**Kick-off: crop-spraying quadcopter**

Our dealers sell to spraying contractors and farm cooperatives. These customers treat wet, steep or small fields where a tractor does harm. They want an electric sprayer that two people can bring in a van and that one person can set up. We plan 1,000 a year.

**Work**
- Carries 65 kg of spray liquid.
- Sprays up to 16 L/min over a swath of at least 6 m. Droplet size can be changed in flight without changing the flow.
- Hovers for 5 minutes with a full tank, and keeps a fifth of the charge.
- Total thrust reaches 1.7 times the full weight for 3 seconds, for gusts and pull-ups.
- Holds its height over the crop and sees obstacles ahead.

**Battery**
- It takes the pack that our customers' chargers serve: 68.4 V, 34 Ah, 400 A (800 A for 3 s), 15.3 kg, body 276 × 165 × 350 mm, with blade contacts.
- Rated draw is 22.2 kW.
- The pack is changed without tools.

**Size and mass**
- At most 80 kg with the battery and without liquid.
- Folded, it fits a bay 1.5 m long, 1.1 m wide and 1.0 m high, and the folded parts stay put on the road.
- One person folds and unfolds it without tools.
- Apart from the landing gear, everything stays 100 mm clear of level ground.

**Safety and care**
- The rotors must not start unless every folding joint is locked.
- A damaged blade is changed in the field with one hand tool.
- It meets fertiliser, pesticides, dust and sun, and is hosed down after each day's work.

Processes and suppliers are open. Please come back with a layout, the load cases and a verdict on each point above.

The designer's answer:

**Lifting 140 kg with four rotors**

1. *Load cases.* The mass budget is 66 kg with the battery. With 65 kg of liquid that makes 131 kg. Counted piece by piece it comes nearer to 138 kg, so I size for 140 kg, which leaves only 2 kg for growth. Each rotor then lifts 140 × 9.81 / 4 = 343 N in hover, which takes about 345 N of thrust, as the rotors lean by 4.7°. The peak case is 660 N per rotor for 3 s, or 4 × 660 / 1,373 = 1.9 times the weight.

2. *Rotor size.* Two-blade rotors 1,448 mm across hover at an estimated 4.2 kW each, on direct-drive outrunners rated at 5 kW. Rotors of 1.2 m would fold smaller. But hover power rises as the diameter falls, and 4.2 × 1,448 / 1,200 = 5.1 kW is over the motor's rating. The motors stand about 1,797 mm apart sideways and 1,784 mm fore and aft, which leaves about 330 mm between tips at the closest.

3. *Torque.* Hover needs about 22.6 N m against 24 N m rated, and the peak needs 41 against 42. No gearbox is needed if a thrust stand confirms these estimates. The shaft runs in two 6004 bearings.

**Four long arms that must pass each other**

4. *Direction of folding.* Each arm measures 845 mm from joint to motor. Arms that fold straight down would hit the ground, as the front joints are only 452 mm up. So the front arms fold back and the rear arms fold forward, along the body.

5. *Leaning pins.* Folded arms overlap, and the rear joints are 154 mm higher than the front ones. With upright pins that is too little: the rotor stands about 140 mm above its arm's axis, and half of the upper tube adds 27.5 mm. Leaning all pins back by 8° spaces the two folding planes (154 + 800 × tan 8°) × cos 8° = 264 mm apart.

6. *Arm tube.* It is 7075 aluminium, 55 × 2 mm. At the socket's mouth the peak moment is 660 N × 753 mm = 497 N m. Over a section modulus of 4,258 mm³ that is 117 MPa. The yield is about 500 MPa, above even three times that at the edge of a hole.

7. *Joint and latch.* A 12 mm pin and flat faces carry the lift. A hook lever goes past centre over an eccentric and draws the faces up with 1.2 kN. The hook pulls 87 mm from the pin, which gives 104 N m. On the rear arms the thrust leans 6.5° from the pin and tries to fold the arm: 660 × sin 6.5° × 0.845 = 63 N m, plus 41 N m of rotor reaction. At the peak, this alone uses up the preload; in hover the demand is about half. The lift also bends the joint with 660 N × 0.845 m = 558 N m, and how pin, faces and hook share that must be worked out, then load-tested. The latch must hold the faces shut at the peak with a margin; its pull has to be worked out, and a longer lever may be needed to keep the palm force down. A spring pin locks each lever. A sensor sees each shut hook, and the controller starts no rotor without all four.

8. *Frame.* Two crossbeams and two side beams, all 30 × 70 mm box extrusions, lap onto four hinge roots. Screws hold the laps and 10 mm dowels carry the moments. The crossbeam's pair of dowels, 48 mm apart, sees at most 660 N × 779 mm = 514 N m, or 10.7 kN each. That is about 215 MPa of bearing in the 5 mm wall, under the 240 MPa at which extruded 6061-T6 yields in plain tension; in bearing it takes more.

**Blades that want to leave**

9. A blade of about 0.40 kg with its centre 0.29 m out pulls 0.40 × 0.29 × 251² = 7.3 kN at 2,400 rpm. Its eye is therefore solid, 46 mm wide and 15 mm thick, between two 5 mm plates. The blades are glass-filled nylon, moulded core first and then skin, so that no wall is too thick to mould well. One M8 bolt from above, into a nut held captive below, frees a blade.

**Liquid, drops and balance**

10. The polyethylene tank hangs through the frame between the side beams, on four load cells. With its roof 25 mm lower it would hold an estimated 64 L, 1 L short of 65 kg of plain water. Those 25 mm over about 0.19 m² add 4.7 L, so it holds about 68 L. The liquid's centre lies 50 mm ahead of the rotors' middle, and the battery behind the tank offsets it.

11. Two spinning discs hang under the rear motors. With pressure nozzles, droplet size would change with flow. Here disc speed sets the drops and pump speed sets the flow. Each pump gives 12 L/min, and each disc throws 10 L/min at 7,000 rpm.

**Power and leads across the folds**

12. Four controllers at 77 A and 16 A for the rest draw 324 A × 68.4 V = 22.2 kW. The peak is 4 × 180 + 16 = 736 A. Each controller sits on its arm close to the motor, so the three phase leads stay short. Power leads and signals run inside the arms, with the 10 mm spray hose in the rear ones. A loose helix in the tube pays out 85 mm as the arm folds, and a slit grommet grips the leads beyond it.

**How it is made at 1,000 a year**

- Extruded and sawn: beams, hinge roots, motor mounts, clamp caps. Each starts from one section; the hinge roots are then milled.
- Forged, then milled: arm sockets, with 3° of draft.
- Die-cast: motor bases, rotor bells, controller lids, board cases. Machining is limited to seats, rims and holes.
- Injection-moulded: pods, blades, pump parts, nose shells, tank feet, filler cap.
- Rotationally moulded: the tank, 4 mm thick.
- Laser-cut, and bent where needed: nose deck, pump carrier, battery tray, blade clamp plates.
- Bent tube: the skids.
- Bought: battery, motor windings and magnets, bearings, radar, cameras, satellite receivers, load cells, flow meter, push-in fittings, hinge pins, spring plungers.

**How it goes together**

1. Screw the roots to the crossbeams and add the side beams. Ream each lap's dowel holes through both pieces, then dowel them.
2. Fit the arm hooks, skids, braces and radar.
3. Fit the pump module and the battery bay.
4. Build each arm on the bench, leads first, then pin it to the frame and fit its latch.
5. Connect the power leads, then set the tank on its load cells.
6. Fit the nose, its boards and its cover.
7. Fit the blades, then slide in the battery.

For service, the tank lifts out after its tubes and the level switch's lead are unplugged and four side screws are removed. Its pump outlets shut themselves when the tubes are pulled.

**Check against the brief**

- *65 kg of liquid:* not shown yet. The drives lift it, but the tank's 68 L are an estimate. With plain water that leaves 3 L for foam and for the baffles that the tank still needs. Its volume must be measured with them in, and its roof raised if it falls short.
- *80 kg at most:* open until it is weighed. The budget is 66 kg, but a piece-by-piece estimate comes nearer to 73 kg, without the parts still to be added.
- *5 minutes' hover:* to be tested. 0.8 × 34 Ah / 296 A = 5.5 min at the nominal voltage, but the current rises as the voltage sags, and that could use up the margin.
- *1.7 times the weight:* missed until the latch is stronger. The drives reach 1.9 at 140 kg, but at that thrust the rear latches have no preload to spare. The fold joint's strength at that thrust is to be tested with the stronger latch.
- *22.2 kW and 400 A:* met, at 324 A. *800 A for 3 s:* in doubt. The peak takes 736 A at 68.4 V, but below 736 × 68.4 / 800 = 63 V the same power takes more than 800 A. The pack's sag has to be worked out, and the controllers must cap the current.
- *16 L/min:* met, 20 L/min through the discs. *Droplet size:* partly met. Disc speed sets it, but at 16,000 rpm a disc throws only 4 L/min, so the finest drops need a lower flow. At 16 L/min they would take disc motors of twice the power, and more than 22.2 kW in all: how fine must the drops be at full flow? *6 m swath:* to be tested.
- *Height and obstacles:* a radar and two cameras are fitted. To be tested.
- *Folded size:* met, about 1.26 × 0.98 × 0.88 m. Lined hooks hold the arms and friction holds the blades, but only the motors' magnets keep the rotors from turning, so each rotor needs a tie. Road shaking is to be tested.
- *One person, no tools:* met for the mechanism. The palm force on the lever, an estimated 90 to 130 N at 1.2 kN, rises with the stronger latch and is to be tested.
- *Ground clearance:* met, 121 mm under the radar.
- *Start interlock:* missed. The sensors see each shut hook, but not whether its spring pin has dropped in. Each spring pin needs its own sensor, and the controller must wait for all eight. The sensor's place and its lead across the fold have to be worked out.
- *Battery change:* met for the mechanism, with one spring knob. The bay fits the pack's body; contacts, grooves and catch hole must be checked against a real pack. *Blade change:* met, with one hex key.
- *Chemicals, dust, sun and hosing down:* to be tested. The cover over the bus bars has no seal and needs one.

**What I accept, and on what terms**

- Hover takes 84 % of the motors' rated power and 94 % of their rated torque. If they run too hot on the thrust stand, larger motors are needed.
- Blade flutter is estimated to begin at about 2,800 rpm, against a peak of 2,400. A whirl test must confirm it.
- The tank has no baffles, so a half-full load will slosh. Baffles must be added, and flown with a half-full tank; the flight controller must cope with the slosh that is left. Their shape has to be worked out, and how they get into a moulded tank with a 98 mm mouth.
- Four rotors and one battery leave no reserve if one of them fails. The flight controller must keep the aircraft inside a mapped boundary, farther from people than it can fall; that distance has to be worked out from its speed, its height and the slope of the field.

The model that follows doesn't have the stronger latch, the spring pins' sensors, the rotors' ties, the bus bars' seal or the tank's baffles yet. These five, the flight boundary, the peak current and the answer on the finest drops hold up its release.

design.py (build123d, millimetres) builds the pieces and their assembly, and ends with product, the parts list, where each made piece names the folder of its shop programs. Its other words: bodies: what moves as one, the first standing still; joins: how the copies of a body hold; joints: a tree, each at 0 in the pose drawn; stops: copies that meet at the end of a range; cables: drawn only; order: each copy with the way it comes from, and how far; show: about six seconds of the product at work; carries: the load of its use; yearly: how many are made in a year; spec: the ratings, loads, sizes and flows of such a product; drives: what moves each axis; tools: tool points with their payload; balances: it walks, flies, swims or balances; tolerances: datums, sizes and fits that matter, by piece. Part 1 of 5:

FILE: design.py
"""HD580 crop-spraying quadcopter. The nose points to -y, so the aircraft's left is +x."""

from collections import namedtuple
from functools import cache
from math import acos, asin, atan2, cos, degrees, hypot, radians, sin, tan

from build123d import *


# ---------------------------------------------------------------- sizes

# Skeleton. Corners are (side, end): front left, front right, rear left, rear right.
CORNERS = [(1, -1), (-1, -1), (1, 1), (-1, 1)]
SIDES = (1, -1)
JOINT_X, JOINT_Y = 215, 400
JOINT_Z = {-1: 452, 1: 606}
LEAN = 8  # the fold pins lean back, so folded arms lie one above the other
SWEEP = 36  # arms, from the cross axis
ARM = 845  # fold joint to motor axis
FOLD, LATCH_SWING, BLADE_FOLD, ANTENNA_FOLD = 124, 90, 91, 90
ROTOR_HEADING = (-19, 157, -115, -91)
ROTOR_HAND = (-1, 1, 1, -1)  # 1 turns anticlockwise, seen from above

# Frame
BEAM_W, BEAM_H, BEAM_X, BEAM_HALF = 30, 70, 190, 346
BEAM_WALL, TAPPED_WALL, CROSS_TOP, BEAM_LINER = 3, 5, 4, (2, 4)
CROSS_HALF, CROSS_V = 152, 13
ROOT_H, ROOT_DEPTH, ROOT_SIDE, TONGUE = 100, 40, 46.5, 10
CROSS_TONGUE_X, SIDE_TONGUE_V = 88, 136
CROSS_BOLTS = [(x, z) for x in (100, 140) for z in (-22, 22)]
SIDE_BOLT_V = 105
SIDE_BOLTS = [(SIDE_BOLT_V + v, z) for v in (-19, 19) for z in (-16, 16)]
LAP_PIN_D, LAP_PIN_L, CROSS_PINS, SIDE_PINS = 10, 16, [(120, z) for z in (-24, 24)], [(SIDE_BOLT_V, z) for z in (-24, 24)]  # dowels carry the arms' moments across the laps
HANGER_BOLTS = [(x, z) for x in (-60, 60) for z in (-22, 22)]
DECK_BOLTS = [(x, z) for x in (-70, 70) for z in (0, 22)]
SOCKET_BOLTS = [(x, v) for x in (-56, 56) for v in (7, 19)]
WINDOW_D, WINDOW_Y = 38, -4
DUCT_HALF, DUCT_H, DUCT_WALL, DUCT_BOLTS, DUCT_BOLT_W = 230, 28, 2, (-130, 130), -26

# Fold joint: X runs out along the arm, Y toward the pin, Z along the pin
PIN_Y, PIN_D, KNUCKLE_R, KNUCKLE_HALF = 36, 12, 13, 28
BUSH_D, BUSH_L, BUSH_FLANGE = 14, 17, 1
NOTCH_X, NOTCH_Y, NOTCH_HALF, NOTCH_R = -16, 20, 29.1, 5.5
SOCKET_L, SLEEVE_R, COLLAR_R, COLLAR_X, FORGE_DRAFT = 92, 34, 39, 64, 3
SOCKET_BORE, SOCKET_FLOOR, SOCKET_WAY, FACE_EDGE, CHEEK_Y, CHEEK_X = 55.3, 12, 44, 22, 18, 15  # the bore takes a drawn tube of 55 +-0.2 and its adhesive
SLIT, SLIT_X, EAR_X, EAR_Z, EAR_SEAT, EAR_SEAT_D, LOCATOR_X = 2, 54, 78, 46, 10.5, 12, 44
LATCH_Y, LATCH_T, LATCH_X, CATCH_X, LATCH_PIN_D, STOP_R, STOP_D = -47, 8, 24, -16, 10, 16, 6
LATCH_PIVOT_L, LATCH_SPRING_GAP, LATCH_WASHER_T = 16, 0.7, 1.2
CATCH_D, CATCH_L, CATCH_KEY, CATCH_HEAD, CATCH_THROW, CATCH_SCREW_L = 14, 9, 17, 4, 0.6, 20
LEVER_L = SOCKET_L - LATCH_X  # the clasp ends with the collar
LOCK_R, LOCK_PIN_D, LOCK_STROKE = 34, 5, 5  # a spring pin in the lever locks it shut
SENSOR_X, SENSOR_Z, SENSOR_D, SENSOR_L = -29, 10, 6.5, 18  # under the tip of the shut hook
TUBE_D, TUBE_WALL, TUBE_END = 55, 2, 50
LOOM_X, LOOM_T, GROMMET_SLIT = 484, 6, 1  # the grommet that grips the leads in the arm
SLACK_X, SLACK_R, SLACK_TURNS = 24, 10.5, 4.75  # up to it they lie in a loose helix, which pays out 85 as the arm folds
LOOM = {  # y, z and diameter of each lead in a front (-1) and a rear (1) fold
    -1: {"plus": (3, -4, 7), "minus": (3, 5, 7), "signal": (-9, -9, 4)},
    1: {"plus": (-10, 4, 7), "minus": (-10, -5, 7), "signal": (-1, 12, 4), "radio": (5, 8, 3), "atomizer": (9, 1, 5), "hose": (0, -9, 10)}}
HOOK_V, HOOK_R, HOOK_BORE_R, HOOK_W, HOOK_FOOT, HOOK_BOLTS = 225, 46, 34, 24, 5, (52, 76)

# Landing gear
LEG_D, LEG_WALL, LEG_BEND_R, LEG_SPLAY, LEG_RAKE = 28, 2, 60, 4.5, 20
ARCH_Z, ARCH_SLOPE = 116, 24
LEG_AT, LEG_PORTS, LEG_PLATE_T = (-24, -10), [(-8, 20), (-32, 20), (-32, -36)], 8
STUB_D, STUB_WALL, STUB_L, LEG_GAP, LEG_BOLT = 35, 3.3, 55, 8, 36
BRACE_D, BRACE_WALL, BRACE_Z, BRACE_GAP = 22, 1.5, {-1: 293, 1: 249}, 29
TEE_L, TEE_WALL, TEE_REACH, TEE_BOLTS = 44, 6.5, 52, (20.5, 42)
HANGER_L, HANGER_DROP, HANGER_FOOT, HANGER_EAR, HANGER_BOLTS_X, RADAR_BOLT = 82, 86, 5, 21, (-25, 25), 27

# Drive: X runs out along the arm, Z along the motor shaft, from the middle of the tube
MOUNT_HALF, MOUNT_W, MOUNT_TOP, CAP_EAR, CAP_KEEL, CAP_MITRE = 47, 86, 33, -8, -35.5, 25
MOUNT_BOLT_X, MOUNT_BOLT_Y, CAP_HALF = 38, 36, 48
MOUNT_BOLTS = [(i * MOUNT_BOLT_X, j * MOUNT_BOLT_Y) for i in SIDES for j in SIDES]
MOUNT_PINS, MOUNT_PIN_D, MOUNT_PIN_L = [(side * 40, 0) for side in SIDES], 5, 12  # they set the motor square on the tube
BASE_R, BASE_T, BASE_BOSS, HUB_D, HUB_TOP, COVER_SEAT, COVER_BOLT_R = 60, 4, 46, 52, 87, 39, 25.5
SHAFT_D, BEARING_D, BEARING_W, BEARING_Z, LIP_D = 20, 42, 12, (43, 72), 36
SHAFT_END, SHAFT_HEAD_D, SHAFT_HEAD_T, CLIP_T, CLIP_GROOVE_D = 39.5, 25, 4, 1.2, 19
STATOR_D, STATOR_Z, STATOR_H, MAGNET_D = 117, 53, 32, 130
BELL_R, BELL_RIM, BELL_BAND, BELL_TOP, BELL_WALL, ROTOR_SEAT = 68.5, 51, 68, 97, 4, 107
VENTS, VENT_AT, VENT_D, FAN_R, FAN_TOP, FAN_BOLT_R = 6, 45, 24, 70, 106, 58
CLAMP_BOLTS = [(i * 19, j * 14) for i in SIDES for j in SIDES]
CLAMP_W, CLAMP_T, CLAMP_GAP, SPACER_HALF, PIVOT_X, SLEEVE_D, SLEEVE_L = 44, 5, 17, 24.5, 48, 16, 16.5
NUT_POCKET, NUT_POCKET_H, NUT_POCKET_FLOOR = 13.2, 6, 2  # for the locknuts of the blades
BLADE_EYE_R, BLADE_ROOT_T, BLADE_DRAFT, CORE_INSET, CORE_SPAN = 23, 15, 1.5, 3.5, 520
GATE_FLAT, BLADE_GATE = 0.5, (5, 3)  # at the inner end of the eye
BLADE = [  # span from the pivot, leading edge, trailing edge, pitch, thickness, thickness at the edges, rise, reach of the core from the leading edge
    (CLAMP_W / 2, BLADE_EYE_R, -BLADE_EYE_R, 0, BLADE_ROOT_T, BLADE_ROOT_T, 0, 2 * BLADE_EYE_R - CORE_INSET), (55, 25, -32, 7, 13, 4, 1.2, 48), (85, 31, -56, 16, 11.2, 1, 2.4, 56),
    (115, 37, -72, 19, 10.5, 1, 3.6, 66), (170, 38, -71, 18, 10, 1, 5.8, 64), (290, 33, -60, 14.5, 8.5, 1, 10.5, 49), (430, 26, -50, 11.5, 6.6, 1, 15.5, 32),
    (570, 20, -42, 9.5, 4.8, 1, 20.5, 24), (645, 13, -36, 8.5, 3.4, 1, 23, 20), (676, -2, -30, 8, 2.2, 1, 24, 14)]
POD_R, POD_TOP, POD_WALL, POD_FLOOR, POD_NECK, POD_NOSE, POD_BLEND, POD_DRAFT = 74, 55, 2.5, -38, -105, 104, 4, 1.5
POD_HALF, POD_NOSE_HALF, POD_NECK_HALF, POD_COLLAR_R, POD_BROW = 49, 24, 45, 32.5, (72, 15)  # from this x the rim falls to the nose, by this angle
KEEL, BILGE, KEEL_RISE = (33, 14), 35, (14, 22)  # half the flat at the point of the underside; its slopes to the sides, the nose and the neck
KEEL_BOLTS = [(side * 24, 0) for side in SIDES]
CHEVRON, CHEVRON_FALL, SOFFIT = (12, 36, 30), (25, 3), 22  # x, z and radius at the apex of the guard's lower edge; its slopes to the nose and the neck, and in to the hull
HOSE_HOLE_X, LEAD_HOLE_D = 64, 14
ESC_X, ESC_L, ESC_W, ESC_FLOOR, ESC_RIM, ESC_TOP, ESC_WALL = -146, 135, 76, 29, 49, 64, 2.5
ESC_BOARD, ESC_BOARD_Z, ESC_BOLTS = (127, 68), 46.4, [(i * 58, j * 29) for i in SIDES for j in SIDES]
ESC_FEED_X, ESC_FEED_D, PHASE_Y, TIE_X = -149, 25, (-16, 0, 16), (-125, -185)
ESC_POWER, ESC_SIGNAL_X, ESC_PHASE_X, ESC_LAMP_X = (ESC_FEED_X - ESC_X + 2.5, 5.5), ESC_FEED_X - ESC_X - 5.5, 57, -59  # where pins and leads meet the board
FEED_SHROUD, FEED_PLUG_END, PHASE_PLUG, PHASE_ROOF, ESC_BRIDGES = (16, 21), 20, (12, 46), 40.9, (15, 52)
BOARD_T, POWER_PIN_D = 1.6, 4.4
ANTENNA_X, ANTENNA_PIVOT, ANTENNA_L = -325, -43, 185

# Atomizer: heights from the underside of the pod
STALK_D, STALK_WALL, STALK_TOP, STALK_END, STALK_BOLT = 26, 3, -24, -197, -37
STALK_SOCKET, STALK_FLANGE, STALK_FLUTE = 49, 4, 16.5  # a screw's pocket runs on down the socket as a shallow flute
SPRAY_D, SPRAY_TOP, SPRAY_SPLIT, SPRAY_END, SPRAY_BORE, SPRAY_FLOOR = 60, -177, -189, -269, 52, 4
SPRAY_GROOVES, SPRAY_BOLT_Z, SPRAY_SET_Z, SPRAY_BOLT_R, GUIDE_BOLT = (-205, -219, -233, -247), -195, -183, 21.5, 21
NECK_D, NECK_FLANGE, NECK_END, CHAMBER_D, CHAMBER_TOP = 36, 5, -340, 22, -329
DISC_D, DISC_Z, DISC_HUB = 76, -348, 16
FEED_X, FEED_Z, FEED_D, FEED_GRIP, FEED_PIPE = 38, -322, 10, 9.96, (-314, -236)
FEED_SEAT, FEED_SEAT_D = 16, 16  # the flat on which the tee seals
SMALL_SHAFT_D, SMALL_FLAT, SEAL_D, SEAL_W = 8, 3, 16, 5

# Nose. A facet is (bearing from the front, elevation, a point on it).
SHELL_WALL, COVER_R, SHELL_R, BROW = 3, 22, 12, (1.2, 12)
HOOD = [(0, 3, (0, -690, 430)), (28, 3, (98, -690, 430)), (55, 3, (166, -654, 430)), (90, 3, (248, 0, 480)), (138, 3, (248, -528, 470)), (180, 3, (0, -436, 430)),
        (0, 40, (0, -689, 452)), (28, 38, (130, -673, 438)), (55, 38, (200, -602, 474)), (90, 42, (247, 0, 499)), (90, 63, (197, 0, 548)),
        (0, 82, (0, -450, 575)), (0, -90, (0, 0, 360))]
SPINE = [(90, 3, (150, 0, 510)), (90, 50, (148, 0, 548)), (0, 82, (0, -450, 569)), (0, 3, (0, -540, 430)), (180, 3, (0, -300, 510)), (0, -90, (0, 0, 370))]
CHIN = [(0, -2, (0, -689, 430)), (28, -2, (97, -689, 430)), (55, -2, (165, -653, 430)), (90, -2, (234, 0, 450)), (138, -2, (246, -529, 470)), (180, -2, (0, -437, 430)),
        (0, -64, (0, -687, 375)), (55, -30, (200, -598, 388)), (90, -48, (232, 0, 400)), (180, -82, (0, -600, 333)), (0, 90, (0, 0, 520))]
SEAM = [(84, 430), (106, 410), (147, 413), (175, 440), (232, 458), (252, 505), (320, 505)]
SPINE_CUT = [(-492, 400), (-462, 512), (-250, 512)]
OPTIC_X, OPTIC_Z, OPTIC_D = 71, 408, 24
WINDOWS = [(-95, 50, 52, 46), (0, 48, 42, 58), (95, 50, 52, 46)]  # x, way down the slope, width, height
POSTS, POST_LOW, POST_HIGH = [(i * 112, y) for i in SIDES for y in (-560, -492)], 75, 110
DECK_Z, SHEET, BEND_R, DECK_HALF = 434, 4, 4, 84
CASE, CASE_H, CASE_WALL, CASE_FIN, CASE_EAR = (126, 84), 20, 2.5, (96, 7), 71
CASE_LIFT, FOAM_T = 2, 3  # pads stop the case when its gasket is squeezed by a third
BREATHER_AT, BREATHER_D, BREATHER_PITCH, BREATHER_L = (45, 23), 6, 0.75, 7  # a membrane vent keeps each case, and so the barometer, at the pressure outside
CASE_BOARD, CASE_BOARD_Z, CASE_BOLTS = (114, 72), 5.4, [(i * 51, j * 30) for i in SIDES for j in SIDES]
PLUG_ROW, CASE_Y, GNSS_AT, RIB_END = 27, (-600, -490), (165, -548), (-585, 6)
D_SHELL, D_FLANGE, D_BOLT, PLUG_EAR, PLUG_TOP = (56.2, 9.2, 5.9), (69.3, 12.5), 31.75, 28, 36  # D-sub, shell size C (IEC 60807)
D_POWER_X, D_POWER_D = 22.6, 3  # its two large contacts
DAMPERS, DAMPER_D, DAMPER_H, CASE_FLOOR = [(i * 70, j * 30) for i in SIDES for j in SIDES], 12, 14, (154, 88)  # under the flight controller
VISION, VISION_Y, VISION_BOLTS = (80, 50, 16), -544, [(side * 30, 0) for side in SIDES]

# Spray system
TANK_WALL, TANK_R, TANK_FRONT, TANK_CROWN = 4, 18, -275, -185
SHOULDER_W, FLOOR_SLOPE = 59, 8  # above the middle of the side beams; down to the outlets
NECK_AT, NECK_TILT, NECK_R, NECK_BLEND = (-182, TANK_CROWN, 762), 19, 62, 12
NECK_LIP, MOUTH_R, MOUTH_HALF, CREASE_R = (66, 20), 49, 24, 6  # the radius and height of the lip that the clasps catch
CAP_R, CAP_RIM, CAP_CROWN, CAP_WALL = 69.5, -14, 9, 2.6
CLASP_HALF, CLASP_WINDOW, CLASP_GAP, CLASP_BITE, CLASP_END = 17, 8, 3, 2, (82, -32)
CLASP_WEB_X, CLASP_WEB_T = 66.6, 1.8  # a web on each side of a clasp's window hangs the barb straight from the top
CAP_SEAT, GASKET, GASKET_T, CAP_VENT_D = 3, (54.5, 66.8), 5, 12
CAP_RING_R, CAP_RIB_X, CAP_RIB_T, CAP_RIB_END = 44, (10, 28), 1.6, -16  # a ring and ribs inside the basket keep the cap flat between its clasps
OUTLET_X, OUTLET_Z, LEVEL_Z, DRAIN_BACK, SUMP_HALF, SUMP_Z = 62, 212, 236, 35, 91, 178
PORT_HOLE, PORT_THREAD, PORT_H, RETURN_HOLE, RETURN_AT = 22, 18, 8, 12, (96, 425)
FOOT_X, FOOT_HALF, FOOT_RIB_X = (-28.5, 13.4), 55, 11.8  # the pads that spread the tank's weight
CELL_S, CELL_H, CELL_BOLTS = (-170, 70), 15, (44, 60)
PUMP_X, PUMP_Z, PUMP_SIZE, PUMP_BOLT, PUMP_H, PUMP_ROOM_R, PUMP_OUTLET = 88, -246, 88, 34, 20, 32, 26
PUMP_WALL, PUMP_SOCKET, PUMP_RIB, IMPELLER_R, METER_Z, PAYLOAD_Z = 3, 18, 7, 26, -165, -92
PUMP_PILOT, PUMP_SPIGOT, WEEP = 28, (22, 3), (3, 1)  # the body is centred in the motor's flange; a groove drains the room behind the seal
BLEED_AT, BLEED_JET = (-20, 20), 1.2  # air leaves the pump for the tank
SUCTION_D, HOSE_D, BLEED_D, PUSH_IN, CARTRIDGE_D = 14, 10, 6, 14, {14: 20, 10: 15, 6: 11}  # polyurethane tube in push-in ports

# Battery: x, rearward and upward from the middle of the rear fold joints
BATTERY_HALF, BATTERY_V, BATTERY_Z, PLUG_Z = 138, (-199, -34), (-250, 100), 66
TRAY_T, TRAY_HALF, TRAY_TOP, TRAY_WING, PLUNGER_AT, PLUNGER_STROKE = 3, 140, 88, 150, (-100, 70), 7
RAIL, RAIL_V, RAIL_END, RAIL_BOLTS, RAIL_PLAY = (8, 12), -58, -180, (-160, -45, 70), 0.25  # behind the pack's middle, so that it can't go in turned round
GUIDE_PINS, GUIDE_PIN_D, DATA_TONGUE, SOCKET_HALF = [(side * 46, -CROSS_V) for side in SIDES], 6, (12, 4), 51
BAR, BAR_V, BAR_Z, CONTACT_X, LUG_V = (124, 28, 5), (24, 66), 50, 25, 7
BAR_BOLTS, LUGS, TAPS = [(CONTACT_X, j * 6) for j in SIDES], [(i * 54, j * LUG_V) for i in SIDES for j in SIDES], [(i * 8, 0) for i in SIDES]
LUG_T, LUG_REACH, LUG_RISE, TAP_T, TAP_RISE, FUSE_L, POWER_D, SUPPLY_D = 2, 24, 4.6, 0.8, 11, 36, 7, 3.4
TAIL_V, TAIL_HALF, TAIL_TOP, TAIL_POSTS, SHIELD_T = (3, 92), 86, 82, (-26, 26), 2

SHUT_OFF = 3.5  # the lean of faces on which the halves of a mould meet
PITCH = {3: 0.5, 4: 0.7, 5: 0.8, 6: 1, 8: 1.25, 10: 1.5, 12: 1.75}
X, Y, Z = Vector(1, 0, 0), Vector(0, 1, 0), Vector(0, 0, 1)
CUT = Mode.SUBTRACT

# ---------------------------------------------------------------- features

Bore = namedtuple("Bore", "at along d depth tap thread ream pitch sink", defaults=(0, 0, 0, 0, 0))


def tapped(at, along, size, thread, depth=None):
    return Bore(at, along, round(size - PITCH[size] + 0.01, 1), depth or thread + 2.5 * PITCH[size], size, thread)


def reamed(at, along, size, depth, lead_in=0):
    return Bore(at, along, round(size - (0.2 if size < 13 else 0.5), 1), depth, ream=size, sink=lead_in and size + 2 * lead_in)


def drill(holes):
    """Cuts holes, each with its drill point, into the piece that is being built."""
    tools = []
    for hole in holes:
        r = (hole.ream or hole.d) / 2
        mouth = [(hole.tap / 2, 0), (hole.tap / 2, hole.thread), (r, hole.thread)] if hole.tap else [(r, 0)]
        if hole.sink:
            mouth = [(hole.sink / 2, 0), (r, hole.sink / 2 - r)]
        tool = Solid.revolve(Plane.XZ * outline([(0, 0), *mouth, (r, hole.depth), (0, hole.depth + 0.6 * r)]), 360, Axis.Z)
        tools.append(Plane(hole.at, z_dir=hole.along) * tool)
    add(tools, mode=CUT)


def outline(corners):
    """A flat face through corners (x, y) or (x, y, radius)."""
    points, turns = [Vector(c[0], c[1]) for c in corners], []
    for k, corner in enumerate(corners):
        here, radius = points[k], corner[2] if len(corner) > 2 else 0
        back, on = (points[k - 1] - here).normalized(), (points[(k + 1) % len(points)] - here).normalized()
        half = acos(max(-1, min(1, back.dot(on)))) / 2
        leg = radius / tan(half) if radius else 0
        turns.append((here + back * leg, here + (back + on).normalized() * (radius / sin(half) - radius) if radius else None, here + on * leg))
    edges = []
    for (start, middle, end), following in zip(turns, turns[1:] + turns[:1]):
        if middle is not None:
            edges.append(Edge.make_three_point_arc(start, middle, end))
        if (following[0] - end).length > 1e-5:
            edges.append(Edge.make_line(end, following[0]))
    face = Face(Wire(edges))
    return face if face.normal_at().Z > 0 else Face(Wire([e.reversed() for e in edges[::-1]]))


def both_sides(half):
    """The corners of an outline that is symmetric about x = 0."""
    return [*half, *[(-c[0], *c[1:]) for c in half[::-1] if c[0]]]


def rectangle(x0, x1, y0, y1, radius=0):
    return [(x0, y0, radius), (x1, y0, radius), (x1, y1, radius), (x0, y1, radius)]


def centred(length, width, radius=0):
    return rectangle(-length / 2, length / 2, -width / 2, width / 2, radius)


def raise_up(corners, z0, z1, draft=0, mode=Mode.ADD, plane=Plane.XY, at=(Location(),)):
    """Extrudes an outline from z0 to z1, once for each place; with draft it narrows on the way."""
    faces = [place * (plane.offset(z0) * outline(corners)) for place in at]
    extrude([face if z1 > z0 else -face for face in faces], abs(z1 - z0), taper=draft, mode=mode)


def around(count):
    return [Rot(0, 0, 360 * k / count) for k in range(count)]


def spin(profile, mode=Mode.ADD, at=Location()):
    """Revolves corners (radius, z) about the z axis of at."""
    add(at * Solid.revolve(Plane.XZ * outline(profile), 360, Axis.Z), mode=mode)


def post(d, z0, z1, draft=0, mode=Mode.ADD, at=((0, 0),)):
    """Round posts or holes, d across at z0."""
    profile = [(0, z0), (d / 2, z0), (d / 2 - abs(z1 - z0) * tan(radians(draft)), z1), (0, z1)]
    add([Pos(x, y) * Solid.revolve(Plane.XZ * outline(profile), 360, Axis.Z) for x, y in at], mode=mode)


def boss(d, z0, z1, draft, root, at=((0, 0),)):
    """Round posts with a fillet at the root."""
    sign = 1 if z1 > z0 else -1
    profile = [(0, z0 - sign), (d / 2 + root + 0.2, z0 - sign), (d / 2 + root + 0.2, z0), (d / 2, z0, root), (d / 2 - abs(z1 - z0) * tan(radians(draft)), z1), (0, z1)]
    add([Pos(x, y) * Solid.revolve(Plane.XZ * outline(profile), 360, Axis.Z) for x, y in at])


def polar(radius, count, start=0):
    return [(radius * cos(radians(start + 360 * k / count)), radius * sin(radians(start + 360 * k / count))) for k in range(count)]


def hexagon(across):
    return polar(across / 2 / cos(radians(30)), 6)


def facet(bearing, elevation, point):
    b, e = radians(bearing), radians(elevation)
    return Plane(point, z_dir=(sin(b) * cos(e), -cos(b) * cos(e), sin(e)))


def kernel(facets, inset):
    """What lies inset behind all facets and their mirror images."""
    solid = Solid.make_box(3000, 3000, 3000, Plane((-1500, -1500, -1500)))
    for bearing, elevation, (x, y, z) in facets:
        for side in SIDES if bearing % 180 else (1,):
            solid = solid.split(facet(side * bearing, elevation, (side * x, y, z)).offset(-inset), keep=Keep.BOTTOM)
    return solid


def blended(facets, radius, wall=0):
    """A faceted body with all edges blended; with wall, the room inside it."""
    return kernel(facets, radius).offset_3d(None, radius - wall)


def creases(solid):
    """The edges at which two faces meet at 35 degrees or more."""
    normals = {}
    for face in solid.faces():
        for edge in face.edges():
            normals.setdefault(edge, []).append(face.normal_at(edge @ 0.5))
    return [edge for edge, pair in normals.items() if pair[0].get_angle(pair[-1]) >= 35]


# ---------------------------------------------------------------- places


def spot(frame, x, y, z):
    return (frame * Pos(x, y, z)).position


def way(frame, x, y, z):
    return spot(frame, x, y, z) - frame.position


def local(frame, point):
    return (frame.inverse() * Pos(point)).position


def frame_at(origin, z, x=None):
    """A frame with that z axis, and its x axis as near to x as can be."""
    z = Vector(z).normalized()
    return Plane(origin, x_dir=x and Vector(x) - z * z.dot(Vector(x)), z_dir=z).location


def facing(frame, point, z):
    """The place of a screw whose head bears at point and looks along z, both given in frame."""
    return frame * frame_at(point, z)


def deck(end):
    """The plane of the front or rear arms."""
    return Pos(0, end * JOINT_Y, JOINT_Z[end]) * Rot(-LEAN, 0, 0)


COS, SIN = cos(radians(SWEEP)), sin(radians(SWEEP))
HINGES = [deck(end) * frame_at((side * JOINT_X, 0, 0), (0, 0, -side * end), (side * COS, end * SIN, 0)) for side, end in CORNERS]
DRIVES = [frame_at(spot(h, ARM, 0, 0), way(h, 1, 0, 0).cross(Z.cross(way(h, 1, 0, 0))), way(h, 1, 0, 0)) for h in HINGES]
ROTORS = [frame_at(d.position, way(d, 0, 0, 1), (cos(radians(a)), sin(radians(a)), 0)) for d, a in zip(DRIVES, ROTOR_HEADING)]
LATCHES = [h * frame_at((LATCH_X, LATCH_Y - LATCH_T / 2, 0), (0, side * end, 0), X) for h, (side, end) in zip(HINGES, CORNERS)]
ARM_RISE = degrees(asin(SIN * sin(radians(LEAN))))
ARM_TWIST = degrees(atan2(COS * sin(radians(LEAN)), cos(radians(LEAN))))
SPRAYS = [frame_at(spot(d, 0, 0, POD_FLOOR), Z, (side, 0, 0)) for d, side in zip(DRIVES[2:], SIDES)]

FRAME_Z = (JOINT_Z[-1] + JOINT_Z[1]) / 2
BEAM_END = spot(deck(1), 0, -SIDE_BOLT_V, 0)
SLOPE = degrees(atan2(BEAM_END.Z - FRAME_Z, BEAM_END.Y))
BEAMS = {side: Pos(side * BEAM_X, 0, FRAME_Z) * Rot(SLOPE, 0, 0) for side in SIDES}
CROSSES = [deck(end) * Rot(0, 0, 90 + 90 * end) for end in (-1, 1)]
BEAM_OUT, CROSS_OUT, CROSS_IN = BEAM_X + BEAM_W / 2, CROSS_V - BEAM_W / 2, CROSS_V + BEAM_W / 2
FLARE = radians(90 + SWEEP - FOLD)
HOOK_X = JOINT_X + PIN_Y * SIN + PIN_Y / cos(FLARE) + (HOOK_V - PIN_Y * COS) * tan(FLARE)
HOOKS = [deck(end) * frame_at((side * HOOK_X, -end * HOOK_V, 0), (0, side * end, 0), (side, 0, 0)) for side, end in CORNERS]
CELLS = [BEAMS[side] * Pos(0, s, BEAM_H / 2) for side in SIDES for s in CELL_S]

APRON = deck(-1) * frame_at((0, CROSS_IN, 0), Y, -X)
PUMPS = [APRON * Pos(-side * PUMP_X, PUMP_Z, SHEET) for side in SIDES]
METER = APRON * Pos(0, METER_Z, SHEET)
FLIGHT_FLOOR = Pos(0, CASE_Y[0], DECK_Z + DAMPER_H)
CASES = [FLIGHT_FLOOR * Pos(0, 0, SHEET + CASE_LIFT), Pos(0, CASE_Y[1], DECK_Z + CASE_LIFT), APRON * Pos(0, PAYLOAD_Z, SHEET + CASE_LIFT)]
ROWS = [turn * Pos(0, -PLUG_ROW) for turn in around(2)]
FILLER = Pos(NECK_AT) * Rot(0, -NECK_TILT, 0)
TAIL = deck(1)
CHIN_FRONT, CHIN_SLOPE = facet(*CHIN[0]), facet(*CHIN[6])
OPTICS = [frame_at((side * OPTIC_X, CHIN_FRONT.origin.Y + (CHIN_FRONT.origin.Z - OPTIC_Z) * tan(radians(-CHIN[0][1])), OPTIC_Z), CHIN_FRONT.z_dir, X) for side in SIDES]
PANES = [frame_at(CHIN_SLOPE.origin, CHIN_SLOPE.z_dir, X) * Pos(x, -down, 0) for x, down, _, _ in WINDOWS]


def leg_frame(k):
    """At the top of a leg, z up along it."""
    side, end = CORNERS[k]
    rake, splay = radians(LEG_RAKE), radians(LEG_SPLAY)
    down = way(deck(end), side * sin(splay), end * sin(rake) * cos(splay), -cos(rake) * cos(splay))
    return frame_at(spot(HINGES[k], *LEG_AT, side * end * (ROOT_H / 2 + LEG_PLATE_T)), -down, -way(deck(end), 0, 0, 1))


def on_leg(k, z):
    top, up = LEGS[k].position, way(LEGS[k], 0, 0, 1)
    return top + up * ((z - top.Z) / up.Z)


LEGS = [leg_frame(k) for k in range(4)]
STUB_MITRE = degrees(acos(cos(radians(LEG_RAKE)) * cos(radians(LEG_SPLAY))))
TEES = [frame_at(on_leg(k, BRACE_Z[end]), way(LEGS[k], 0, 0, 1), (-side, 0, 0)) for k, (side, end) in enumerate(CORNERS)]
BRACES = {end: frame_at((0, TEES[k].position.Y, BRACE_Z[end]), way(TEES[k], 0, 1, 0), X) for end, k in ((-1, 0), (1, 2))}
BRACE_HALF = {-1: TEES[0].position.X, 1: TEES[2].position.X}
TEE_HOLES = [(r * cos(radians(LEG_SPLAY)), r * sin(radians(LEG_SPLAY))) for r in TEE_BOLTS]
HANGER = Pos(BRACES[-1].position)

# ---------------------------------------------------------------- frame


def in_plan(x, v):
    """A point of the arms' plane in the fold joint's coordinates."""
    return (x - JOINT_X) * COS - v * SIN, (x - JOINT_X) * SIN + v * COS


ROOT_OUTLINE = [
    (0, -ROOT_SIDE, 2), (0, PIN_Y - KNUCKLE_R), (KNUCKLE_R, PIN_Y - KNUCKLE_R, KNUCKLE_R), (KNUCKLE_R, PIN_Y + KNUCKLE_R, KNUCKLE_R), (-6, PIN_Y + KNUCKLE_R, KNUCKLE_R),
    (*in_plan(BEAM_OUT + TONGUE, 50), 6), (*in_plan(BEAM_OUT + TONGUE, SIDE_TONGUE_V), 2), (*in_plan(BEAM_OUT, SIDE_TONGUE_V), 2),
    (-ROOT_DEPTH, (BEAM_OUT - JOINT_X + ROOT_DEPTH * COS) / SIN, 3), (-ROOT_DEPTH, (CROSS_OUT - ROOT_DEPTH * SIN) / COS, 6),
    (*in_plan(CROSS_TONGUE_X, CROSS_OUT), 2), (*in_plan(CROSS_TONGUE_X, CROSS_OUT - TONGUE), 2), ((TONGUE - CROSS_OUT - ROOT_SIDE * COS) / SIN, -ROOT_SIDE, 6)]
ROOT_VOID = rectangle(-34, -7, -28, 13, 5)
ROOT_NOTCH = rectangle(NOTCH_Y, 70, -NOTCH_HALF, NOTCH_HALF, NOTCH_R)
CATCH_SUNK = CATCH_SCREW_L - CATCH_L - CATCH_HEAD
ROOT_HOLES = [
    reamed((0, PIN_Y, ROOT_H / 2), -Z, PIN_D, ROOT_H + 1, 0.5),
    Bore((0, PIN_Y, -ROOT_H / 2), Z, PIN_D - 0.2, 2, sink=PIN_D + 1),
    *[reamed((*in_plan(x, CROSS_OUT - TONGUE), z), (-SIN, COS, 0), LAP_PIN_D, TONGUE + 2, 0.5) for x, z in CROSS_PINS],
    *[reamed((*in_plan(BEAM_OUT + TONGUE, v), z), (-COS, -SIN, 0), LAP_PIN_D, TONGUE + 2, 0.5) for v, z in SIDE_PINS],
    *[Bore((SENSOR_X, -ROOT_SIDE, side * SENSOR_Z), Y, SENSOR_D + 0.1, SENSOR_L + 3) for side in SIDES],
    reamed((CATCH_X, -ROOT_SIDE, 0), Y, LATCH_PIN_D, CATCH_SUNK + 1),
    tapped((CATCH_X, -ROOT_SIDE, 0), Y, 8, 22.5, 24),
    *[tapped((*in_plan(x, CROSS_OUT - TONGUE), z), (-SIN, COS, 0), 8, TONGUE + 2.5) for x, z in CROSS_BOLTS],
    *[tapped((*in_plan(BEAM_OUT + TONGUE, v), z), (-COS, -SIN, 0), 8, TONGUE + 2.5) for v, z in SIDE_BOLTS],
    *[tapped((x, y, side * ROOT_H / 2), -Z * side, 6, 14, 17) for x, y in LEG_PORTS for side in SIDES]]


@cache
def make_hinge_root():
    with BuildPart() as root:
        raise_up(ROOT_OUTLINE, -ROOT_H / 2, ROOT_H / 2)
        raise_up(ROOT_VOID, -ROOT_H, ROOT_H, mode=CUT)
        raise_up(ROOT_NOTCH, NOTCH_X, 2 * KNUCKLE_R, mode=CUT, plane=Plane.YZ)
        with BuildSketch(Plane.YZ), Locations((WINDOW_Y, 0)):
            Circle(WINDOW_D / 2)
        extrude(amount=-ROOT_DEPTH - 1, mode=CUT)
        drill(ROOT_HOLES)
    return root.part


def beam_void(low_wall, high_wall, top_wall):
    return rectangle(low_wall - BEAM_W / 2, BEAM_W / 2 - high_wall, BEAM_WALL - BEAM_H / 2, BEAM_H / 2 - top_wall, 1)


BEAM_OUTLINE = centred(BEAM_W, BEAM_H, BEAM_WALL)
CROSS_VOID = beam_void(TAPPED_WALL, TAPPED_WALL, CROSS_TOP)
SIDE_VOID = {side: beam_void(*(BEAM_WALL, TAPPED_WALL)[::side], TAPPED_WALL) for side in SIDES}


def box_section(void, plane, half):
    """An extruded box, with walls as thick as the screws that are tapped into them."""
    raise_up(BEAM_OUTLINE, -half, half, plane=plane)
    raise_up(void, -half, half, mode=CUT, plane=plane)


def wall_tapped(at, along, size):
    return tapped(at, along, size, size + 2 * PITCH[size])


def beam_screw_holes(outer, inward):
    """A hole for a screw inside the beam, and the opening opposite that lets it and its key in."""
    return [Bore(outer, inward, 8.2, TAPPED_WALL + 1), Bore(outer + inward * BEAM_W, -inward, 14, TAPPED_WALL + 0.5)]


CROSS_HOLES = [
    *[h for x, z in CROSS_BOLTS for side in SIDES for h in beam_screw_holes(Vector(side * x, CROSS_OUT, z), Y)],
    *[reamed((side * x, CROSS_OUT, z), Y, LAP_PIN_D, TAPPED_WALL + 2, 0.3) for x, z in CROSS_PINS for side in SIDES],
    *[wall_tapped((x, CROSS_IN, z), -Y, 5) for x, z in HANGER_BOLTS],
    *[wall_tapped((x, CROSS_OUT, z), Y, 5) for x, z in DECK_BOLTS],
    *[wall_tapped((x, v, BEAM_H / 2), -Z, 4) for x, v in SOCKET_BOLTS]]


@cache
def make_crossbeam():
    with BuildPart() as beam:
        box_section(CROSS_VOID, Plane((0, CROSS_V, 0), x_dir=Y, z_dir=X), CROSS_HALF)
        drill(CROSS_HOLES)
    return beam.part


def side_beam_holes(side):
    beam, out = BEAMS[side], X * side
    return [
        *[h for end in (-1, 1) for v, z in SIDE_BOLTS for h in beam_screw_holes(local(beam, spot(deck(end), side * BEAM_OUT, -end * v, z)), -out)],
        *[reamed(local(beam, spot(deck(end), side * BEAM_OUT, -end * v, z)), -out, LAP_PIN_D, TAPPED_WALL + 2, 0.3) for end in (-1, 1) for v, z in SIDE_PINS],
        *[wall_tapped(local(beam, spot(hook, BEAM_OUT - HOOK_X, y, 0)), -out, 5) for hook, c in zip(HOOKS, CORNERS) if c[0] == side for y in HOOK_BOLTS],
        *[wall_tapped((0, s + b, BEAM_H / 2), -Z, 5) for s in CELL_S for b in CELL_BOLTS],
        *[wall_tapped((-side * BEAM_W / 2, s, DUCT_BOLT_W), out, 3) for s in DUCT_BOLTS]]


@cache
def make_side_beam(side=1):
    with BuildPart() as beam:
        box_section(SIDE_VOID[side], Plane.XZ, BEAM_HALF)
        drill(side_beam_holes(side))
    return beam.part


SIDE_HOLLOW = (BEAM_W - BEAM_WALL - TAPPED_WALL, BEAM_H - BEAM_WALL - TAPPED_WALL)
LINER_EDGES = [centred(*(size + grow for size in SIDE_HOLLOW), radius) for grow, radius in ((0.5, 1.5), (-2 * BEAM_LINER[0], 2))]


@cache
def make_beam_grommet():
    with BuildPart() as grommet:
        raise_up(LINER_EDGES[0], 0, BEAM_LINER[1])
        raise_up(LINER_EDGES[1], 0, BEAM_LINER[1], mode=CUT)
    return grommet.part


DUCT_OUTLINE = [(BEAM_W / 2, -BEAM_H / 2, 1), (-BEAM_W / 2, -BEAM_H / 2), (-BEAM_W / 2, DUCT_BOLT_W + 7, 0.5), (-BEAM_W / 2 - DUCT_WALL, DUCT_BOLT_W + 7, 1),
                (-BEAM_W / 2 - DUCT_WALL, -BEAM_H / 2 - DUCT_H, 4), (BEAM_W / 2, -BEAM_H / 2 - DUCT_H, 4)]
DUCT_VOID = rectangle(-BEAM_W / 2, BEAM_W / 2 - DUCT_WALL, -BEAM_H / 2 - DUCT_H + DUCT_WALL, -BEAM_H / 2 - DUCT_WALL, 2)
DUCT_HOLES = [Bore((-BEAM_W / 2 - DUCT_WALL, s, DUCT_BOLT_W), X, 3.4, DUCT_WALL + 1) for s in DUCT_BOLTS]


@cache
def make_cable_duct():
    with BuildPart() as duct:
        raise_up(DUCT_OUTLINE, -DUCT_HALF, DUCT_HALF, plane=Plane.XZ)
        raise_up(DUCT_VOID, -DUCT_HALF, DUCT_HALF, mode=CUT, plane=Plane.XZ)
        drill(DUCT_HOLES)
    return duct.part


HOOK_BACK = BEAM_OUT - HOOK_X
HOOK_HOLES = [Bore((HOOK_BACK + HOOK_FOOT, y, 0), -X, 5.5, HOOK_FOOT + 1) for y in HOOK_BOLTS]
HOOK_JAW = 60  # degrees from the mouth, where the seat ends


def at_angle(radius, angle):
    return radius * cos(radians(angle)), radius * sin(radians(angle))


@cache
def arm_hook_moulding():
    with BuildPart() as pocket:
        raise_up([(HOOK_BACK + 3, 21.2, 1.6), (-45.2, -1.6, 1.3), (-43.2, 18.2, 30), (-31.8, 31, 1.3), (HOOK_BACK + 3, 41, 1.6)], HOOK_W / 2, 1.5, 1)
        fillet(pocket.edges().group_by(Axis.Z)[0], 1)
    with BuildPart() as hook:
        post(2 * HOOK_R, 0, HOOK_W / 2, 0.5)
        raise_up([(HOOK_BACK, 20, 1), (-39, -10), (-22, 32), (HOOK_BACK + HOOK_FOOT, 43, 2), (HOOK_BACK + HOOK_FOOT, 85, 1.5), (HOOK_BACK, 85, 1)], 0, HOOK_W / 2, 0.5)
        post(2 * HOOK_BORE_R, 0, HOOK_W / 2, -0.5, CUT)
        mouth = at_angle(HOOK_BORE_R, HOOK_JAW)
        raise_up(both_sides([(mouth[1], 0), (mouth[1], 21, 3), (34, 28, 4), (53, 25), (53, 53)]), 0, HOOK_W / 2, -0.5, CUT, Plane(x_dir=-Y, origin=(0, 0, 0), z_dir=Z))
        groove = Plane.XZ * outline([(HOOK_BORE_R + 3.4, 1.5, 1.5), (HOOK_R - 3.4, 1.5, 1.5), (HOOK_R - 3, HOOK_W), (HOOK_BORE_R + 3, HOOK_W)])
        revolve(groove.rotate(Axis.Z, HOOK_JAW + 2), Axis.Z, 356 - 2 * HOOK_JAW, mode=CUT)
        for across, radius, angle in ((5.8, 40, HOOK_JAW + 2), (4.2, 41.5, HOOK_JAW - 3)):
            post(across, 1.5, HOOK_W, -1.5, CUT, [at_angle(radius, side * angle) for side in SIDES])
        add(pocket.part, mode=CUT)
        mirror(about=Plane.XY)
    return hook.part


@cache
def make_arm_hook():
    with BuildPart() as hook:
        add(arm_hook_moulding())
        drill(HOOK_HOLES)
    return hook.part


@cache
def make_hook_liner():
    """Its lips stand 49.5 apart. The folded arm's 55 tube squeezes each by under half the rubber's thickness as it snaps in, and stays there on a truck."""
    with BuildPart() as liner:
        section = Plane.XZ * outline(rectangle(TUBE_D / 2 + 0.3, HOOK_BORE_R, 1 - HOOK_W / 2, HOOK_W / 2 - 1))
        revolve(section.rotate(Axis.Z, HOOK_JAW + 3), Axis.Z, 354 - 2 * HOOK_JAW)
    return liner.part


# ---------------------------------------------------------------- landing gear

LEG_PLATE = [(-1, -43, 7), (-1, 27, 7), (-40, 27, 7), (-49, -10, 30), (-40, -43, 7)]
LEG_PLATE_HOLES = [Bore((x, y, LEG_PLATE_T), -Z, 6.6, LEG_PLATE_T + 1) for x, y in LEG_PORTS]


@cache
def make_leg_plate():
    with BuildPart() as plate:
        raise_up(LEG_PLATE, 0, LEG_PLATE_T)
        drill(LEG_PLATE_HOLES)
    return plate.part


STUB_HOLES = [Bore((0, STUB_D / 2, -LEG_BOLT), -Y, 6.2, STUB_D + 1)]


@cache
def make_leg_socket():
    with BuildPart() as stub:
        spin(rectangle(STUB_D / 2 - STUB_WALL, STUB_D / 2, -STUB_L, STUB_D))
        split(bisect_by=Plane.XY.rotated((0, -STUB_MITRE, 0)), keep=Keep.BOTTOM)
        drill(STUB_HOLES)
    return stub.part


def skid_points(side):
    """The corners of a skid's centre line: down the front leg, over the arch and up the rear leg."""
    halves = []
    for k, (s, end) in enumerate(CORNERS):
        if s == side:
            down = -way(LEGS[k], 0, 0, 1)
            rise = Vector(-side * tan(radians(LEG_SPLAY)) * sin(radians(ARCH_SLOPE)), -end * cos(radians(ARCH_SLOPE)), sin(radians(ARCH_SLOPE))).normalized()
            middle, normal = (rise - down).normalized(), rise.cross(down).normalized()
            centre = middle.Z * LEG_BEND_R / sin(acos(-rise.dot(down)) / 2)
            foot = on_leg(k, LEG_D / 2 + LEG_BEND_R * hypot(normal.X, normal.Y) - centre)
            halves.append([spot(LEGS[k], 0, 0, -LEG_GAP), foot, foot + rise * ((ARCH_Z - foot.Z) / rise.Z)])
    return halves[0] + halves[1][::-1]


def skid_holes(side):
    return [Bore(spot(leg, 0, LEG_D / 2, -LEG_BOLT), way(leg, 0, -1, 0), 6.2, LEG_D + 1) for leg, c in zip(LEGS, CORNERS) if c[0] == side]


@cache
def make_skid(side=1):
    points = skid_points(side)
    with BuildPart() as skid:
        with BuildLine() as path:
            FilletPolyline(*points, radius=LEG_BEND_R)
        with BuildSketch(Plane(points[0], z_dir=points[1] - points[0])):
            Circle(LEG_D / 2)
            Circle(LEG_D / 2 - LEG_WALL, mode=CUT)
        sweep(path=path.wire())
        drill(skid_holes(side))
    return skid.part


def brace_holes(end):
    return [Bore((side * (BRACE_HALF[end] - TEE_BOLTS[1]), 0, BRACE_D / 2), -Z, 5.2, BRACE_D + 1) for side in SIDES]


@cache
def make_brace(end=-1):
    with BuildPart() as brace:
        with BuildSketch(Plane.YZ):
            Circle(BRACE_D / 2)
            Circle(BRACE_D / 2 - BRACE_WALL, mode=CUT)
        extrude(amount=BRACE_HALF[end] - BRACE_GAP, both=True)
        drill(brace_holes(end))
    return brace.part


TEE_FACE = BRACE_D / 2 + TEE_WALL
TEE_EARS = (TEE_FACE - SLIT / 2, TEE_WALL)  # at the collar's screw and at the brace's
TEE_DRILLED = [h for (x, z), ear in zip(TEE_HOLES, TEE_EARS) for h in (tapped((x, -TEE_FACE, z), Y, 5, ear + 1.6), Bore((x, TEE_FACE, z), -Y, 5.5, ear + 0.2))]


@cache
def tee_section():
    with BuildSketch() as section:
        Circle(LEG_D / 2 + 4)
        add(outline(rectangle(0, TEE_REACH, -TEE_FACE, TEE_FACE, 2)))
        Circle(LEG_D / 2, mode=CUT)
        add(outline(rectangle(BRACE_GAP - 2, 2 * TEE_REACH, -BRACE_D / 2, BRACE_D / 2, 1.5)), mode=CUT)
    return section.face()


@cache
def make_brace_clamp():
    with BuildPart() as clamp:
        extrude(tee_section(), TEE_L / 2, both=True)
        raise_up(rectangle(0, TEE_REACH, -SLIT / 2, SLIT / 2), -TEE_L, TEE_L, mode=CUT)
        drill(TEE_DRILLED)
    return clamp.part


RADAR_BOLTS = [(i * RADAR_BOLT, j * RADAR_BOLT) for i in SIDES for j in SIDES]
HANGER_HOLES = [
    *[Bore((x, -6, HANGER_EAR), Y, 5.5, 13) for x in HANGER_BOLTS_X],
    *[Bore((x, y, HANGER_FOOT - HANGER_DROP), -Z, 4.5, HANGER_FOOT + 1) for x, y in RADAR_BOLTS]]


@cache
def hanger_section():
    with BuildSketch() as section:
        Circle(BRACE_D / 2 + 4)
        add(outline(both_sides([(36, -HANGER_DROP, 1), (36, HANGER_FOOT - HANGER_DROP, 2), (2.5, HANGER_FOOT - HANGER_DROP, 8), (2.5, -12), (6, 0), (6, HANGER_EAR + 7, 2)])))
        Circle(BRACE_D / 2, mode=CUT)
    return section.face()


@cache
def make_radar_hanger():
    with BuildPart() as hanger:
        extrude(Plane.YZ * hanger_section(), HANGER_L / 2, both=True)
        raise_up(centred(2 * HANGER_L, SLIT), 0, 40, mode=CUT)
        drill(HANGER_HOLES)
    return hanger.part


# ---------------------------------------------------------------- arms

LOCATORS = [Vector(0, sin(radians(ARM_TWIST)), side * cos(radians(ARM_TWIST))) for side in SIDES]
SOCKET_HOLES = [
    reamed((0, PIN_Y, KNUCKLE_HALF), -Z, BUSH_D, 2 * KNUCKLE_HALF + 1, 0.4),
    Bore((0, PIN_Y, -KNUCKLE_HALF), Z, BUSH_D - 0.5, 2, sink=BUSH_D + 0.8),
    Bore((LATCH_X + LOCK_R, LATCH_Y, 0), Y, LOCK_PIN_D + 0.3, 8, sink=LOCK_PIN_D + 1),
    tapped((LATCH_X, LATCH_Y, 0), Y, 8, 22.5, 24.5),
    reamed((LATCH_X + STOP_R, LATCH_Y, 0), Y, STOP_D, 15, 0.4),
    *[tapped(X * LOCATOR_X + out * SLEEVE_R, -out, 5, 8.5) for out in LOCATORS],
    *[h for side in SIDES for h in (tapped((EAR_X, -EAR_SEAT, side * EAR_Z), Y, 6, 25), Bore((EAR_X, -EAR_SEAT, side * EAR_Z), Y, 6.6, EAR_SEAT - 0.9))]]
CHEEK = [(CHEEK_Y, 70), (CHEEK_Y, KNUCKLE_HALF, NOTCH_R), (70, KNUCKLE_HALF)]
PIVOT_SUNK = LATCH_PIVOT_L - LATCH_T - LATCH_SPRING_GAP - LATCH_WASHER_T
LOCK_RAMP = [(LATCH_Y - 2, 3), (LATCH_Y + 8.4, 21)]  # 30 degrees: it lifts the lock's pin as the lever shuts
ALONG_X = Rot(0, 90, 0)

@cache
def arm_socket_forging():
    with BuildPart() as forging:
        raise_up(rectangle(42, 66, LATCH_Y - 2, -22, 4), 0, LOCK_RAMP[1][1], FORGE_DRAFT)
        raise_up([*LOCK_RAMP, (-60, LOCK_RAMP[1][1]), (-60, LOCK_RAMP[0][1])], 40, 70, mode=CUT, plane=Plane.YZ)
        spin([(0, -10), (SLEEVE_R, -10), (SLEEVE_R, COLLAR_X - 4), (COLLAR_R, COLLAR_X), (COLLAR_R, SOCKET_L + 10), (0, SOCKET_L + 10)], at=ALONG_X)
        raise_up(rectangle(-3.5, SOCKET_L + 4, -60, 60), 0, 60, FORGE_DRAFT, Mode.INTERSECT)
        raise_up(rectangle(-3.6, 13, -43, 21.5, 4), 0, ROOT_H / 2 - 1, FORGE_DRAFT)
        raise_up(rectangle(COLLAR_X, SOCKET_L + 4.1, -14, 14, 5), 0, EAR_Z + 9, FORGE_DRAFT)
        raise_up([(-14.5, PIN_Y - 14.5, 14.5), (4, PIN_Y - 14.5), (4, 15), (36, 15), (36, 30), (6, PIN_Y + 14.5, 14.5), (-14.5, PIN_Y + 14.5, 14.5)], 0, KNUCKLE_HALF + 0.8, FORGE_DRAFT)
        raise_up(rectangle(6, 50, LATCH_Y - 2, -22, 4), 0, 14, FORGE_DRAFT)
        mirror(about=Plane.XY)
    return forging.part


@cache
def make_arm_socket():
    with BuildPart() as socket:
        add(arm_socket_forging())
        raise_up(rectangle(-70, FACE_EDGE, -70, 70), -20, 0, mode=CUT, plane=Plane.YZ)
        for side in SIDES:
            raise_up([(y, side * z, *r) for y, z, *r in [*CHEEK, (70, 70)]], -20, CHEEK_X, mode=CUT, plane=Plane.YZ)
        spin([(0, 0), (SOCKET_WAY / 2, 0), (SOCKET_WAY / 2, SOCKET_FLOOR), (SOCKET_BORE / 2, SOCKET_FLOOR), (SOCKET_BORE / 2, SOCKET_L - 1), (SOCKET_BORE / 2 + 1, SOCKET_L),
              (80, SOCKET_L), (80, SOCKET_L + 10), (0, SOCKET_L + 10)], CUT, ALONG_X)
        raise_up(rectangle(-10, 70, -30, 30), -LATCH_Y, 10 - LATCH_Y, mode=CUT, plane=Plane.XZ)
        raise_up(rectangle(SLIT_X, SOCKET_L + 10, -70, 70), -SLIT / 2, SLIT / 2, mode=CUT, plane=Plane.XZ)
        for side in SIDES:
            spin(rectangle(0, EAR_SEAT_D / 2, EAR_SEAT, 40), CUT, Pos(EAR_X, 0, side * EAR_Z) * Rot(90, 0, 0))
        spin(rectangle(0, LATCH_PIN_D / 2, -PIVOT_SUNK, 0), CUT, Pos(LATCH_X, LATCH_Y, 0) * Rot(90, 0, 0))
        drill(SOCKET_HOLES)
    return socket.part


CATCH, CATCH_R, THROAT_END = CATCH_X - LATCH_X, CATCH_D / 2, -CATCH_D / 2 - CATCH_THROW - 0.3
PAST_CENTRE = tan(radians(2))
THROAT = [(CATCH + CATCH_R + 5, 14, 3), (CATCH + CATCH_R + 0.2, 0), (CATCH + CATCH_R + 0.2, THROAT_END, CATCH_R),
          *[(CATCH - CATCH_R + (y + CATCH_THROW) * PAST_CENTRE, y, radius) for y, radius in ((THROAT_END, CATCH_R), (14, 3))]]
LEVER_BODY = [(CATCH - 19, 14, 6), (CATCH - 19, -26, 16), (26, -26, 15), (44, -14, 20), (LEVER_L, -14, 10), (LEVER_L, 14, 10)]
LOCK_HOLE = Bore((LOCK_R, 0, LATCH_T / 2), -Z, 9, LATCH_T + 5, 10, LATCH_T + 2, pitch=1)


@cache
def lever_section(stock=0):
    """The hook's flank leans in by 2 degrees, so the catch passes centre before it seats."""
    throat = [(x + stock * (1 if x < CATCH else -1), y + stock * (y < 0), *(r - stock * (y < 0) for r in radius)) for x, y, *radius in THROAT]
    with BuildSketch() as section:
        add(outline([*throat, *LEVER_BODY]))
        Circle(LATCH_PIN_D / 2 - stock / 2, mode=CUT)
        SlotArc(Edge.make_circle(STOP_R, start_angle=-LATCH_SWING, end_angle=0), STOP_D + 0.2, mode=CUT)
    return section.face()


@cache
def make_latch_lever():
    with BuildPart() as lever:
        extrude(lever_section(), LATCH_T / 2, both=True)
        drill([LOCK_HOLE])
    return lever.part


CATCH_BORE = reamed((0, CATCH_THROW, CATCH_L + CATCH_HEAD), -Z, LATCH_PIN_D, CATCH_L + CATCH_HEAD + 1)


@cache
def make_latch_catch():
    """An eccentric. A spanner turns it until the joint is drawn up with 1.2 kN, and the greased hook shuts with 90 to 130 N under the palm; its screw then clamps it."""
    with BuildPart() as catch:
        post(CATCH_D, 0, CATCH_L)
        raise_up(hexagon(CATCH_KEY), CATCH_L, CATCH_L + CATCH_HEAD)
        drill([CATCH_BORE])
    return catch.part


def tube_holes(end):
    r, through = TUBE_D / 2, TUBE_WALL + 1
    return [
        Bore((LOCATOR_X - ARM, 0, end * r), -Z * end, 5.1, through),
        Bore((ESC_FEED_X, 0, r), -Z, ESC_FEED_D, 7),
        *[Bore((x, y, -r), Z, 5.1, through) for x, y in KEEL_BOLTS],
        *[Bore((x, y, r), -Z, MOUNT_PIN_D + 0.1, through) for x, y in MOUNT_PINS],
        *([Bore((0, 0, -r), Z, LEAD_HOLE_D, 4), Bore((ANTENNA_X, 0, -r), Z, 8, through)] if end > 0 else [])]


@cache
def make_arm_tube(end=-1):
    with BuildPart() as tube:
        spin(rectangle(TUBE_D / 2 - TUBE_WALL, TUBE_D / 2, SOCKET_FLOOR - ARM, TUBE_END), at=ALONG_X)
        drill(tube_holes(end))
    return tube.part


@cache
def loom_section(end):
    """Slit to the rim, so that it goes round leads that have their plugs and lugs on."""
    with BuildSketch() as section:
        Circle(TUBE_D / 2 - TUBE_WALL + 0.3)
        for y, z, d in LOOM[end].values():
            with Locations(Pos(y, z) * Rot(0, 0, degrees(atan2(z, y)))):
                Circle(d / 2, mode=CUT)
                Rectangle(TUBE_D, GROMMET_SLIT, align=(Align.MIN, Align.CENTER), mode=CUT)
    return section.face()


@cache
def make_loom_grommet(end=-1):
    with BuildPart() as grommet:
        extrude(loom_section(end), LOOM_T)
    return grommet.part


# ---------------------------------------------------------------- drives

MOUNT_HOLES = [*[Bore((x, y, MOUNT_TOP), -Z, 6.6, MOUNT_TOP) for x, y in MOUNT_BOLTS], *[reamed((x, y, MOUNT_TOP), -Z, MOUNT_PIN_D, 7, 0.4) for x, y in MOUNT_PINS]]
CAP_HOLES = [*[Bore((x, y, CAP_EAR), Z, 6.6, -CAP_EAR) for x, y in MOUNT_BOLTS], *[tapped((x, y, CAP_KEEL), Z, 5, 10) for x, y in KEEL_BOLTS],
             Bore((0, 0, CAP_KEEL), Z, LEAD_HOLE_D, 10)]


@cache
def mount_section():
    with BuildSketch() as section:
        add(outline(rectangle(-MOUNT_W / 2, MOUNT_W / 2, 1, MOUNT_TOP, 1.5)))
        Circle(TUBE_D / 2, mode=CUT)
        for side in SIDES:
            add(outline([(side * 29.5, 13, 1), (side * 29.5, MOUNT_TOP - 4, 1.5), (side * 14, MOUNT_TOP - 4, 1)]), mode=CUT)
    return section.face()


@cache
def make_motor_mount():
    with BuildPart() as mount:
        extrude(Plane.YZ * mount_section(), MOUNT_HALF, both=True)
        drill(MOUNT_HOLES)
    return mount.part


@cache
def cap_section():
    with BuildSketch() as section:
        Circle(TUBE_D / 2 + 3.2)
        add(outline(rectangle(-50, 50, -1, 50)), mode=CUT)
        add(outline(rectangle(-MOUNT_W / 2, MOUNT_W / 2, CAP_EAR, -1, 1.5)))
        add(outline(both_sides([(11, CAP_KEEL, 2), (18, -22)])))
        Circle(TUBE_D / 2, mode=CUT)
    return section.face()


@cache
def make_clamp_cap():
    """Its ends are mitred to lie in the pod's pointed underside."""
    with BuildPart() as cap:
        extrude(Plane.YZ * cap_section(), CAP_HALF, both=True)
        for side in SIDES:
            split(bisect_by=Plane((side * CAP_HALF, 0, 0), z_dir=(side, 0, -tan(radians(CAP_MITRE)))), keep=Keep.BOTTOM)
        drill(CAP_HOLES)
    return cap.part


BEARING_TOP = BEARING_Z[1] + BEARING_W
COVER_BOLTS, PILOT_D = polar(COVER_BOLT_R, 3), 4.6  # the pilots of the M6 holes are cored
BASE_HOLES = [*[tapped((x, y, MOUNT_TOP), Z, 6, BASE_BOSS - MOUNT_TOP + 2) for x, y in MOUNT_BOLTS], *[tapped((x, y, COVER_SEAT), Z, 3, 7, 9) for x, y in COVER_BOLTS],
              *[Bore((x, y, MOUNT_TOP), Z, MOUNT_PIN_D + 0.1, BASE_T + 0.5, sink=MOUNT_PIN_D + 1) for x, y in MOUNT_PINS]]
BASE_OUTSIDE = [(HUB_D / 2 - 1, HUB_TOP), (HUB_D / 2, HUB_TOP - 1), (HUB_D / 2, STATOR_Z), (34, STATOR_Z)]
BEARING_SEAT_R = BEARING_D / 2 - 0.01  # N7, for 6004-2RS bearings in a warm light-metal hub
BASE_INSIDE = [(BEARING_SEAT_R + 0.7, COVER_SEAT), (BEARING_SEAT_R, COVER_SEAT + 0.7), (BEARING_SEAT_R, BEARING_TOP), (LIP_D / 2, BEARING_TOP), (LIP_D / 2, HUB_TOP + 2)]
